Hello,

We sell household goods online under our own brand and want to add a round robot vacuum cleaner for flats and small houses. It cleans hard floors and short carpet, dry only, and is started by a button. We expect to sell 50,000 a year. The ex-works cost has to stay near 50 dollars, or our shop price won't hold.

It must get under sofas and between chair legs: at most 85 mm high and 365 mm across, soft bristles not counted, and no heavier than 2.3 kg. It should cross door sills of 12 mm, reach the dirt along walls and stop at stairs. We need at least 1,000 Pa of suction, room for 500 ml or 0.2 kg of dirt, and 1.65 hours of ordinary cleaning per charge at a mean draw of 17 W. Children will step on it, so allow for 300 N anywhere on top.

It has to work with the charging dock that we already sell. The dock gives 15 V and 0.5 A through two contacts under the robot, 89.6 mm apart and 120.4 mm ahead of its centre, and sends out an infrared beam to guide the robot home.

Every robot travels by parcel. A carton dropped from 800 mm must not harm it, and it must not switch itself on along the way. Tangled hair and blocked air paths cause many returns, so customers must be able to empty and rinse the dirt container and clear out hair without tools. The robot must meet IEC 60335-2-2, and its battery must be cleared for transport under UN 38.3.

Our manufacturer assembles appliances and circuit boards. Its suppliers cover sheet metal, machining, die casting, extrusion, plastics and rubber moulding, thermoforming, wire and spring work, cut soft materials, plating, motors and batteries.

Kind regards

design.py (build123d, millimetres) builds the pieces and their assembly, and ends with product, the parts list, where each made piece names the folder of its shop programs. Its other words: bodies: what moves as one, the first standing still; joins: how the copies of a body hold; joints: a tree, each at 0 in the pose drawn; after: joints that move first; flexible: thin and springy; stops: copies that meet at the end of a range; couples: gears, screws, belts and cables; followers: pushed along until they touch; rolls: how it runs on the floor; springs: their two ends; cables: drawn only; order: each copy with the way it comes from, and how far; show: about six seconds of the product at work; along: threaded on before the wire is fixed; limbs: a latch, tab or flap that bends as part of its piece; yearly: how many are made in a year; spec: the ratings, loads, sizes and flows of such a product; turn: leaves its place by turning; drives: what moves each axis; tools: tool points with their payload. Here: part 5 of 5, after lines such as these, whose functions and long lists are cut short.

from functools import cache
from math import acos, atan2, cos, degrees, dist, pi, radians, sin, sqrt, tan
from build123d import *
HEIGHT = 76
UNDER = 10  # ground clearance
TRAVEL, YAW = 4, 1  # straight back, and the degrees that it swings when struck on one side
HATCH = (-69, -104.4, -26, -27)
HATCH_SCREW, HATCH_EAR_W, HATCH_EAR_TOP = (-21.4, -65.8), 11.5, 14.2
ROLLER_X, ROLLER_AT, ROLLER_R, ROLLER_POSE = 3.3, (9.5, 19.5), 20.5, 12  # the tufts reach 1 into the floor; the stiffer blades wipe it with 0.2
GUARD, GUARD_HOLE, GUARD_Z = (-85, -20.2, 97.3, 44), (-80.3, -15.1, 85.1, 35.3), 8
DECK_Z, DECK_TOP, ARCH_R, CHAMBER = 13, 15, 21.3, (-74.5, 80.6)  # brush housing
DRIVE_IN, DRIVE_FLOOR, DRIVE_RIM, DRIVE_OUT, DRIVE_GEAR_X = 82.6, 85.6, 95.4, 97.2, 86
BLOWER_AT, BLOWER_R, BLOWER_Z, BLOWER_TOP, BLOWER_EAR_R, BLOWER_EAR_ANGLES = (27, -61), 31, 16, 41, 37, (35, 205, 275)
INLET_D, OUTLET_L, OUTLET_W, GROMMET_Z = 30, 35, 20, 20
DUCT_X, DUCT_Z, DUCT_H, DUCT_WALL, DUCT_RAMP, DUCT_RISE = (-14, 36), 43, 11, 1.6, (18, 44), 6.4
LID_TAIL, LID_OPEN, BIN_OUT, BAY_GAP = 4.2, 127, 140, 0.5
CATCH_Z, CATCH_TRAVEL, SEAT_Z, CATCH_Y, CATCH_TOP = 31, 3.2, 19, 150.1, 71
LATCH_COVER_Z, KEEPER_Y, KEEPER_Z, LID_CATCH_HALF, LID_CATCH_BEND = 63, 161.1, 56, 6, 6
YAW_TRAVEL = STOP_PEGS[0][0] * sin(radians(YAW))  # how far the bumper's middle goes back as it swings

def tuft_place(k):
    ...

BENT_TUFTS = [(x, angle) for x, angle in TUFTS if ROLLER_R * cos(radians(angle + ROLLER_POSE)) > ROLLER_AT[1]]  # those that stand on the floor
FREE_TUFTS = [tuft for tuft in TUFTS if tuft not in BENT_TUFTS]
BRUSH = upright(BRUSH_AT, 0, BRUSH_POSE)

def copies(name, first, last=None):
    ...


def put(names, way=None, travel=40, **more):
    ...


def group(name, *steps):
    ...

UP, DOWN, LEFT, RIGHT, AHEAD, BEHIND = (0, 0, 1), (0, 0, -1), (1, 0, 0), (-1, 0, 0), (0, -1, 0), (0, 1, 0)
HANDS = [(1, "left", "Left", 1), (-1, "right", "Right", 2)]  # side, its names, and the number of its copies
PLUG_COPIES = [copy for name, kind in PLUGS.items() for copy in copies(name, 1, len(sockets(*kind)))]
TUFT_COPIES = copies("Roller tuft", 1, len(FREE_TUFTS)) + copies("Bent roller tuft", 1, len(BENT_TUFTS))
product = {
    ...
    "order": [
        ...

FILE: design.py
        put("@brush housing", UP, 70),
        put(copies("Housing screw", 1, 3), UP, 55),
        put("Housing screw-4", DOWN, 20),
        group("blower", put(["Blower-1", "Impeller-1"]), put(copies("Grommet", 1, 3), UP, 25), put("Exhaust foam-1", LEFT, 15)),
        put("@blower", UP, 60),
        put(copies("Blower screw", 1, 3), UP, 50),
        group("duct", put("Air duct-1"), put("Duct lid-1", UP, 15), put("Blower gasket-1", DOWN, 10)),
        put("@duct", UP),
        put(copies("Duct screw", 1, 3), UP, 25),
        put("Port gasket-1", BEHIND, 60),
        group("main board", put("Main board-1"), put(PLUG_COPIES, UP, 12), put("Battery plug-1", DOWN, 12)),
        put("@main board", UP, 20),
        put(copies("Board screw", 1, 4), UP, 20),
        group("bin lid", put("Bin lid-1"), put("Lid gasket-1", DOWN, 25)),
        group("tray", put("Filter tray-1"), put("Tray gasket-1", AHEAD, 10), put("Filter gasket-1", UP), put("Prefilter-1", UP), put("HEPA filter-1", UP)),
        group("bin", put("Dust bin-1"), put("Rear ball-1", UP, 60), put("Spring seat-1", UP, 55), put("Latch spring-1", UP, 55), put("Bin latch-1", UP, 45), put("Latch cover-1", UP, 20),
              put("Bin flap-1", path=[[0, 5, 0], [0, 0, 60]]), put("@tray", UP), put("@bin lid", path=[[0, -0.8, 0], [0, 0, 25]]), put("Hinge pin-1", LEFT, 15), put("Hinge pin-2", RIGHT, 15)),
        group("button board", put("Button board-1"), put(["Button switch-1", "Button switch plunger-1"], UP, 10)),
        group("top", put("Top shell-1"), put("Trim plate-1", UP, 10), put("Button-1", DOWN, 20), put("@button board", DOWN, 20), put(copies("Button board screw", 1, 2), DOWN, 15)),
        put("@top", UP, 20),
        put(copies("Shell screw", 1, 8), DOWN, 75),
        group("bumper", put("Bumper-1"), put("Dock window-1", UP, 25), put("Bumper cap-1", UP, 10)),
        put("@bumper", AHEAD, 170),
        put("Bumper strip-1", DOWN, 25),
        put(copies("Strip screw", 1, 8), DOWN, 30),
        put("Battery-1", DOWN, 50),
        put("Battery hatch-1", turn={"at": [HATCH[0], HATCH_SCREW[1], UNDER], "axis": list(BEHIND), "angle": 25}, path=[[3, 0, -1.4], [0, 0, -15]]),
        put("Hatch screw-1", DOWN, 25),
        group("bearing cap", put("Bearing cap-1"), put("Roller bush-1", LEFT, 10)),
        group("roller", put("Roller core-1"), *[put(tuft, (0, sin(radians(angle + ROLLER_POSE)), -cos(radians(angle + ROLLER_POSE))), 6) for tuft, (_, angle) in zip(TUFT_COPIES, FREE_TUFTS + BENT_TUFTS)],
              *[put(f"Roller blade-{n}", (0, side * sin(radians(ROLLER_POSE)), -side * cos(radians(ROLLER_POSE))), 15) for side, _, _, n in HANDS],
              put("Roller drive end-1", LEFT, 15), put("Roller idle end-1", RIGHT, 15), put("@bearing cap", RIGHT, 12), put("Roller pin-1", RIGHT, 25)),
        put("@roller", turn={"at": [DRIVE_IN + 1, *ROLLER_AT], "axis": list(AHEAD), "angle": 7}, path=[[-7, 0, -0.86], [0, 0, -45]]),
        group("shoe", put("Floating shoe-1"), put("Scraper-1", DOWN, 10), put("Scraper clamp-1", DOWN, 10), put(copies("Scraper screw", 1, 4), DOWN, 15)),
        group("guard", put("Brush guard-1"), put("@shoe", UP, 30), put("Shoe pin-1", LEFT, 20), put("Shoe pin-2", RIGHT, 20)),
        put("@guard", turn={"at": [0, GUARD[1], UNDER], "axis": list(RIGHT), "angle": 25}, path=[[0, 3, -1.4], [0, 0, -25]]),
        group("side brush", put("Side brush-1"), *[put(f"Side tuft-{k + 1}", (BRUSH * tuft_place(k)).x_axis.direction, 12) for k in range(3)]),  # the hub is moulded onto its tufts
        put("@side brush", DOWN, 25),
        put("@bin", BEHIND, BIN_OUT),  # the top shell's rib pushes the latch down by its ramp
    ],
    "show": [
        {"move": {"button": 0.3}, "seconds": 0.3},
        {"move": {"button": 0, "roll": 260, "side brush": 900, "roller": 2160, "impeller": 5400}, "seconds": 2.4, "steady": True},
        {"move": {"bumper.slide": TRAVEL, "side brush": 1020, "roller": 2450, "impeller": 6100}, "seconds": 0.3, "steady": True},
        {"move": {"bumper.slide": YAW_TRAVEL, "bumper.turn": YAW, "side brush": 1100, "roller": 2650, "impeller": 6600}, "seconds": 0.2, "steady": True},
        {"move": {"bumper.slide": 0, "bumper.turn": 0, "roll": 140, "caster": 180, "side brush": 1440, "roller": 3600, "impeller": 8600}, "seconds": 1.2, "steady": True},
        {"move": {"bin latch": CATCH_TRAVEL}, "seconds": 0.3},
        {"move": {"bin": BIN_OUT}, "seconds": 0.8},
        {"move": {"lid catch": LID_CATCH_BEND}, "seconds": 0.2},
        {"move": {"bin lid": LID_OPEN}, "seconds": 0.7},
    ],
    "spec": {"size": [330, 329, HEIGHT], "grams": 2000, "volts": 10.8, "watts": 17, "run_hours": 1.65, "flows": [
        {"of": "air", "in": [ROLLER_X, ROLLER_AT[0] + ARCH_R + 2, 24], "out": [0, 80, 24], "open": {"flap": 60}, "bore": 8},  # from the roller to the filter
        {"of": "air", "in": [sum(DUCT_X) / 2, 80, 57], "out": [BLOWER_AT[0] + OUTLET_L - 3, BLOWER_AT[1] - BLOWER_R + OUTLET_W / 2, 30], "bore": 6},  # from the filter through the blower
    ]},
}
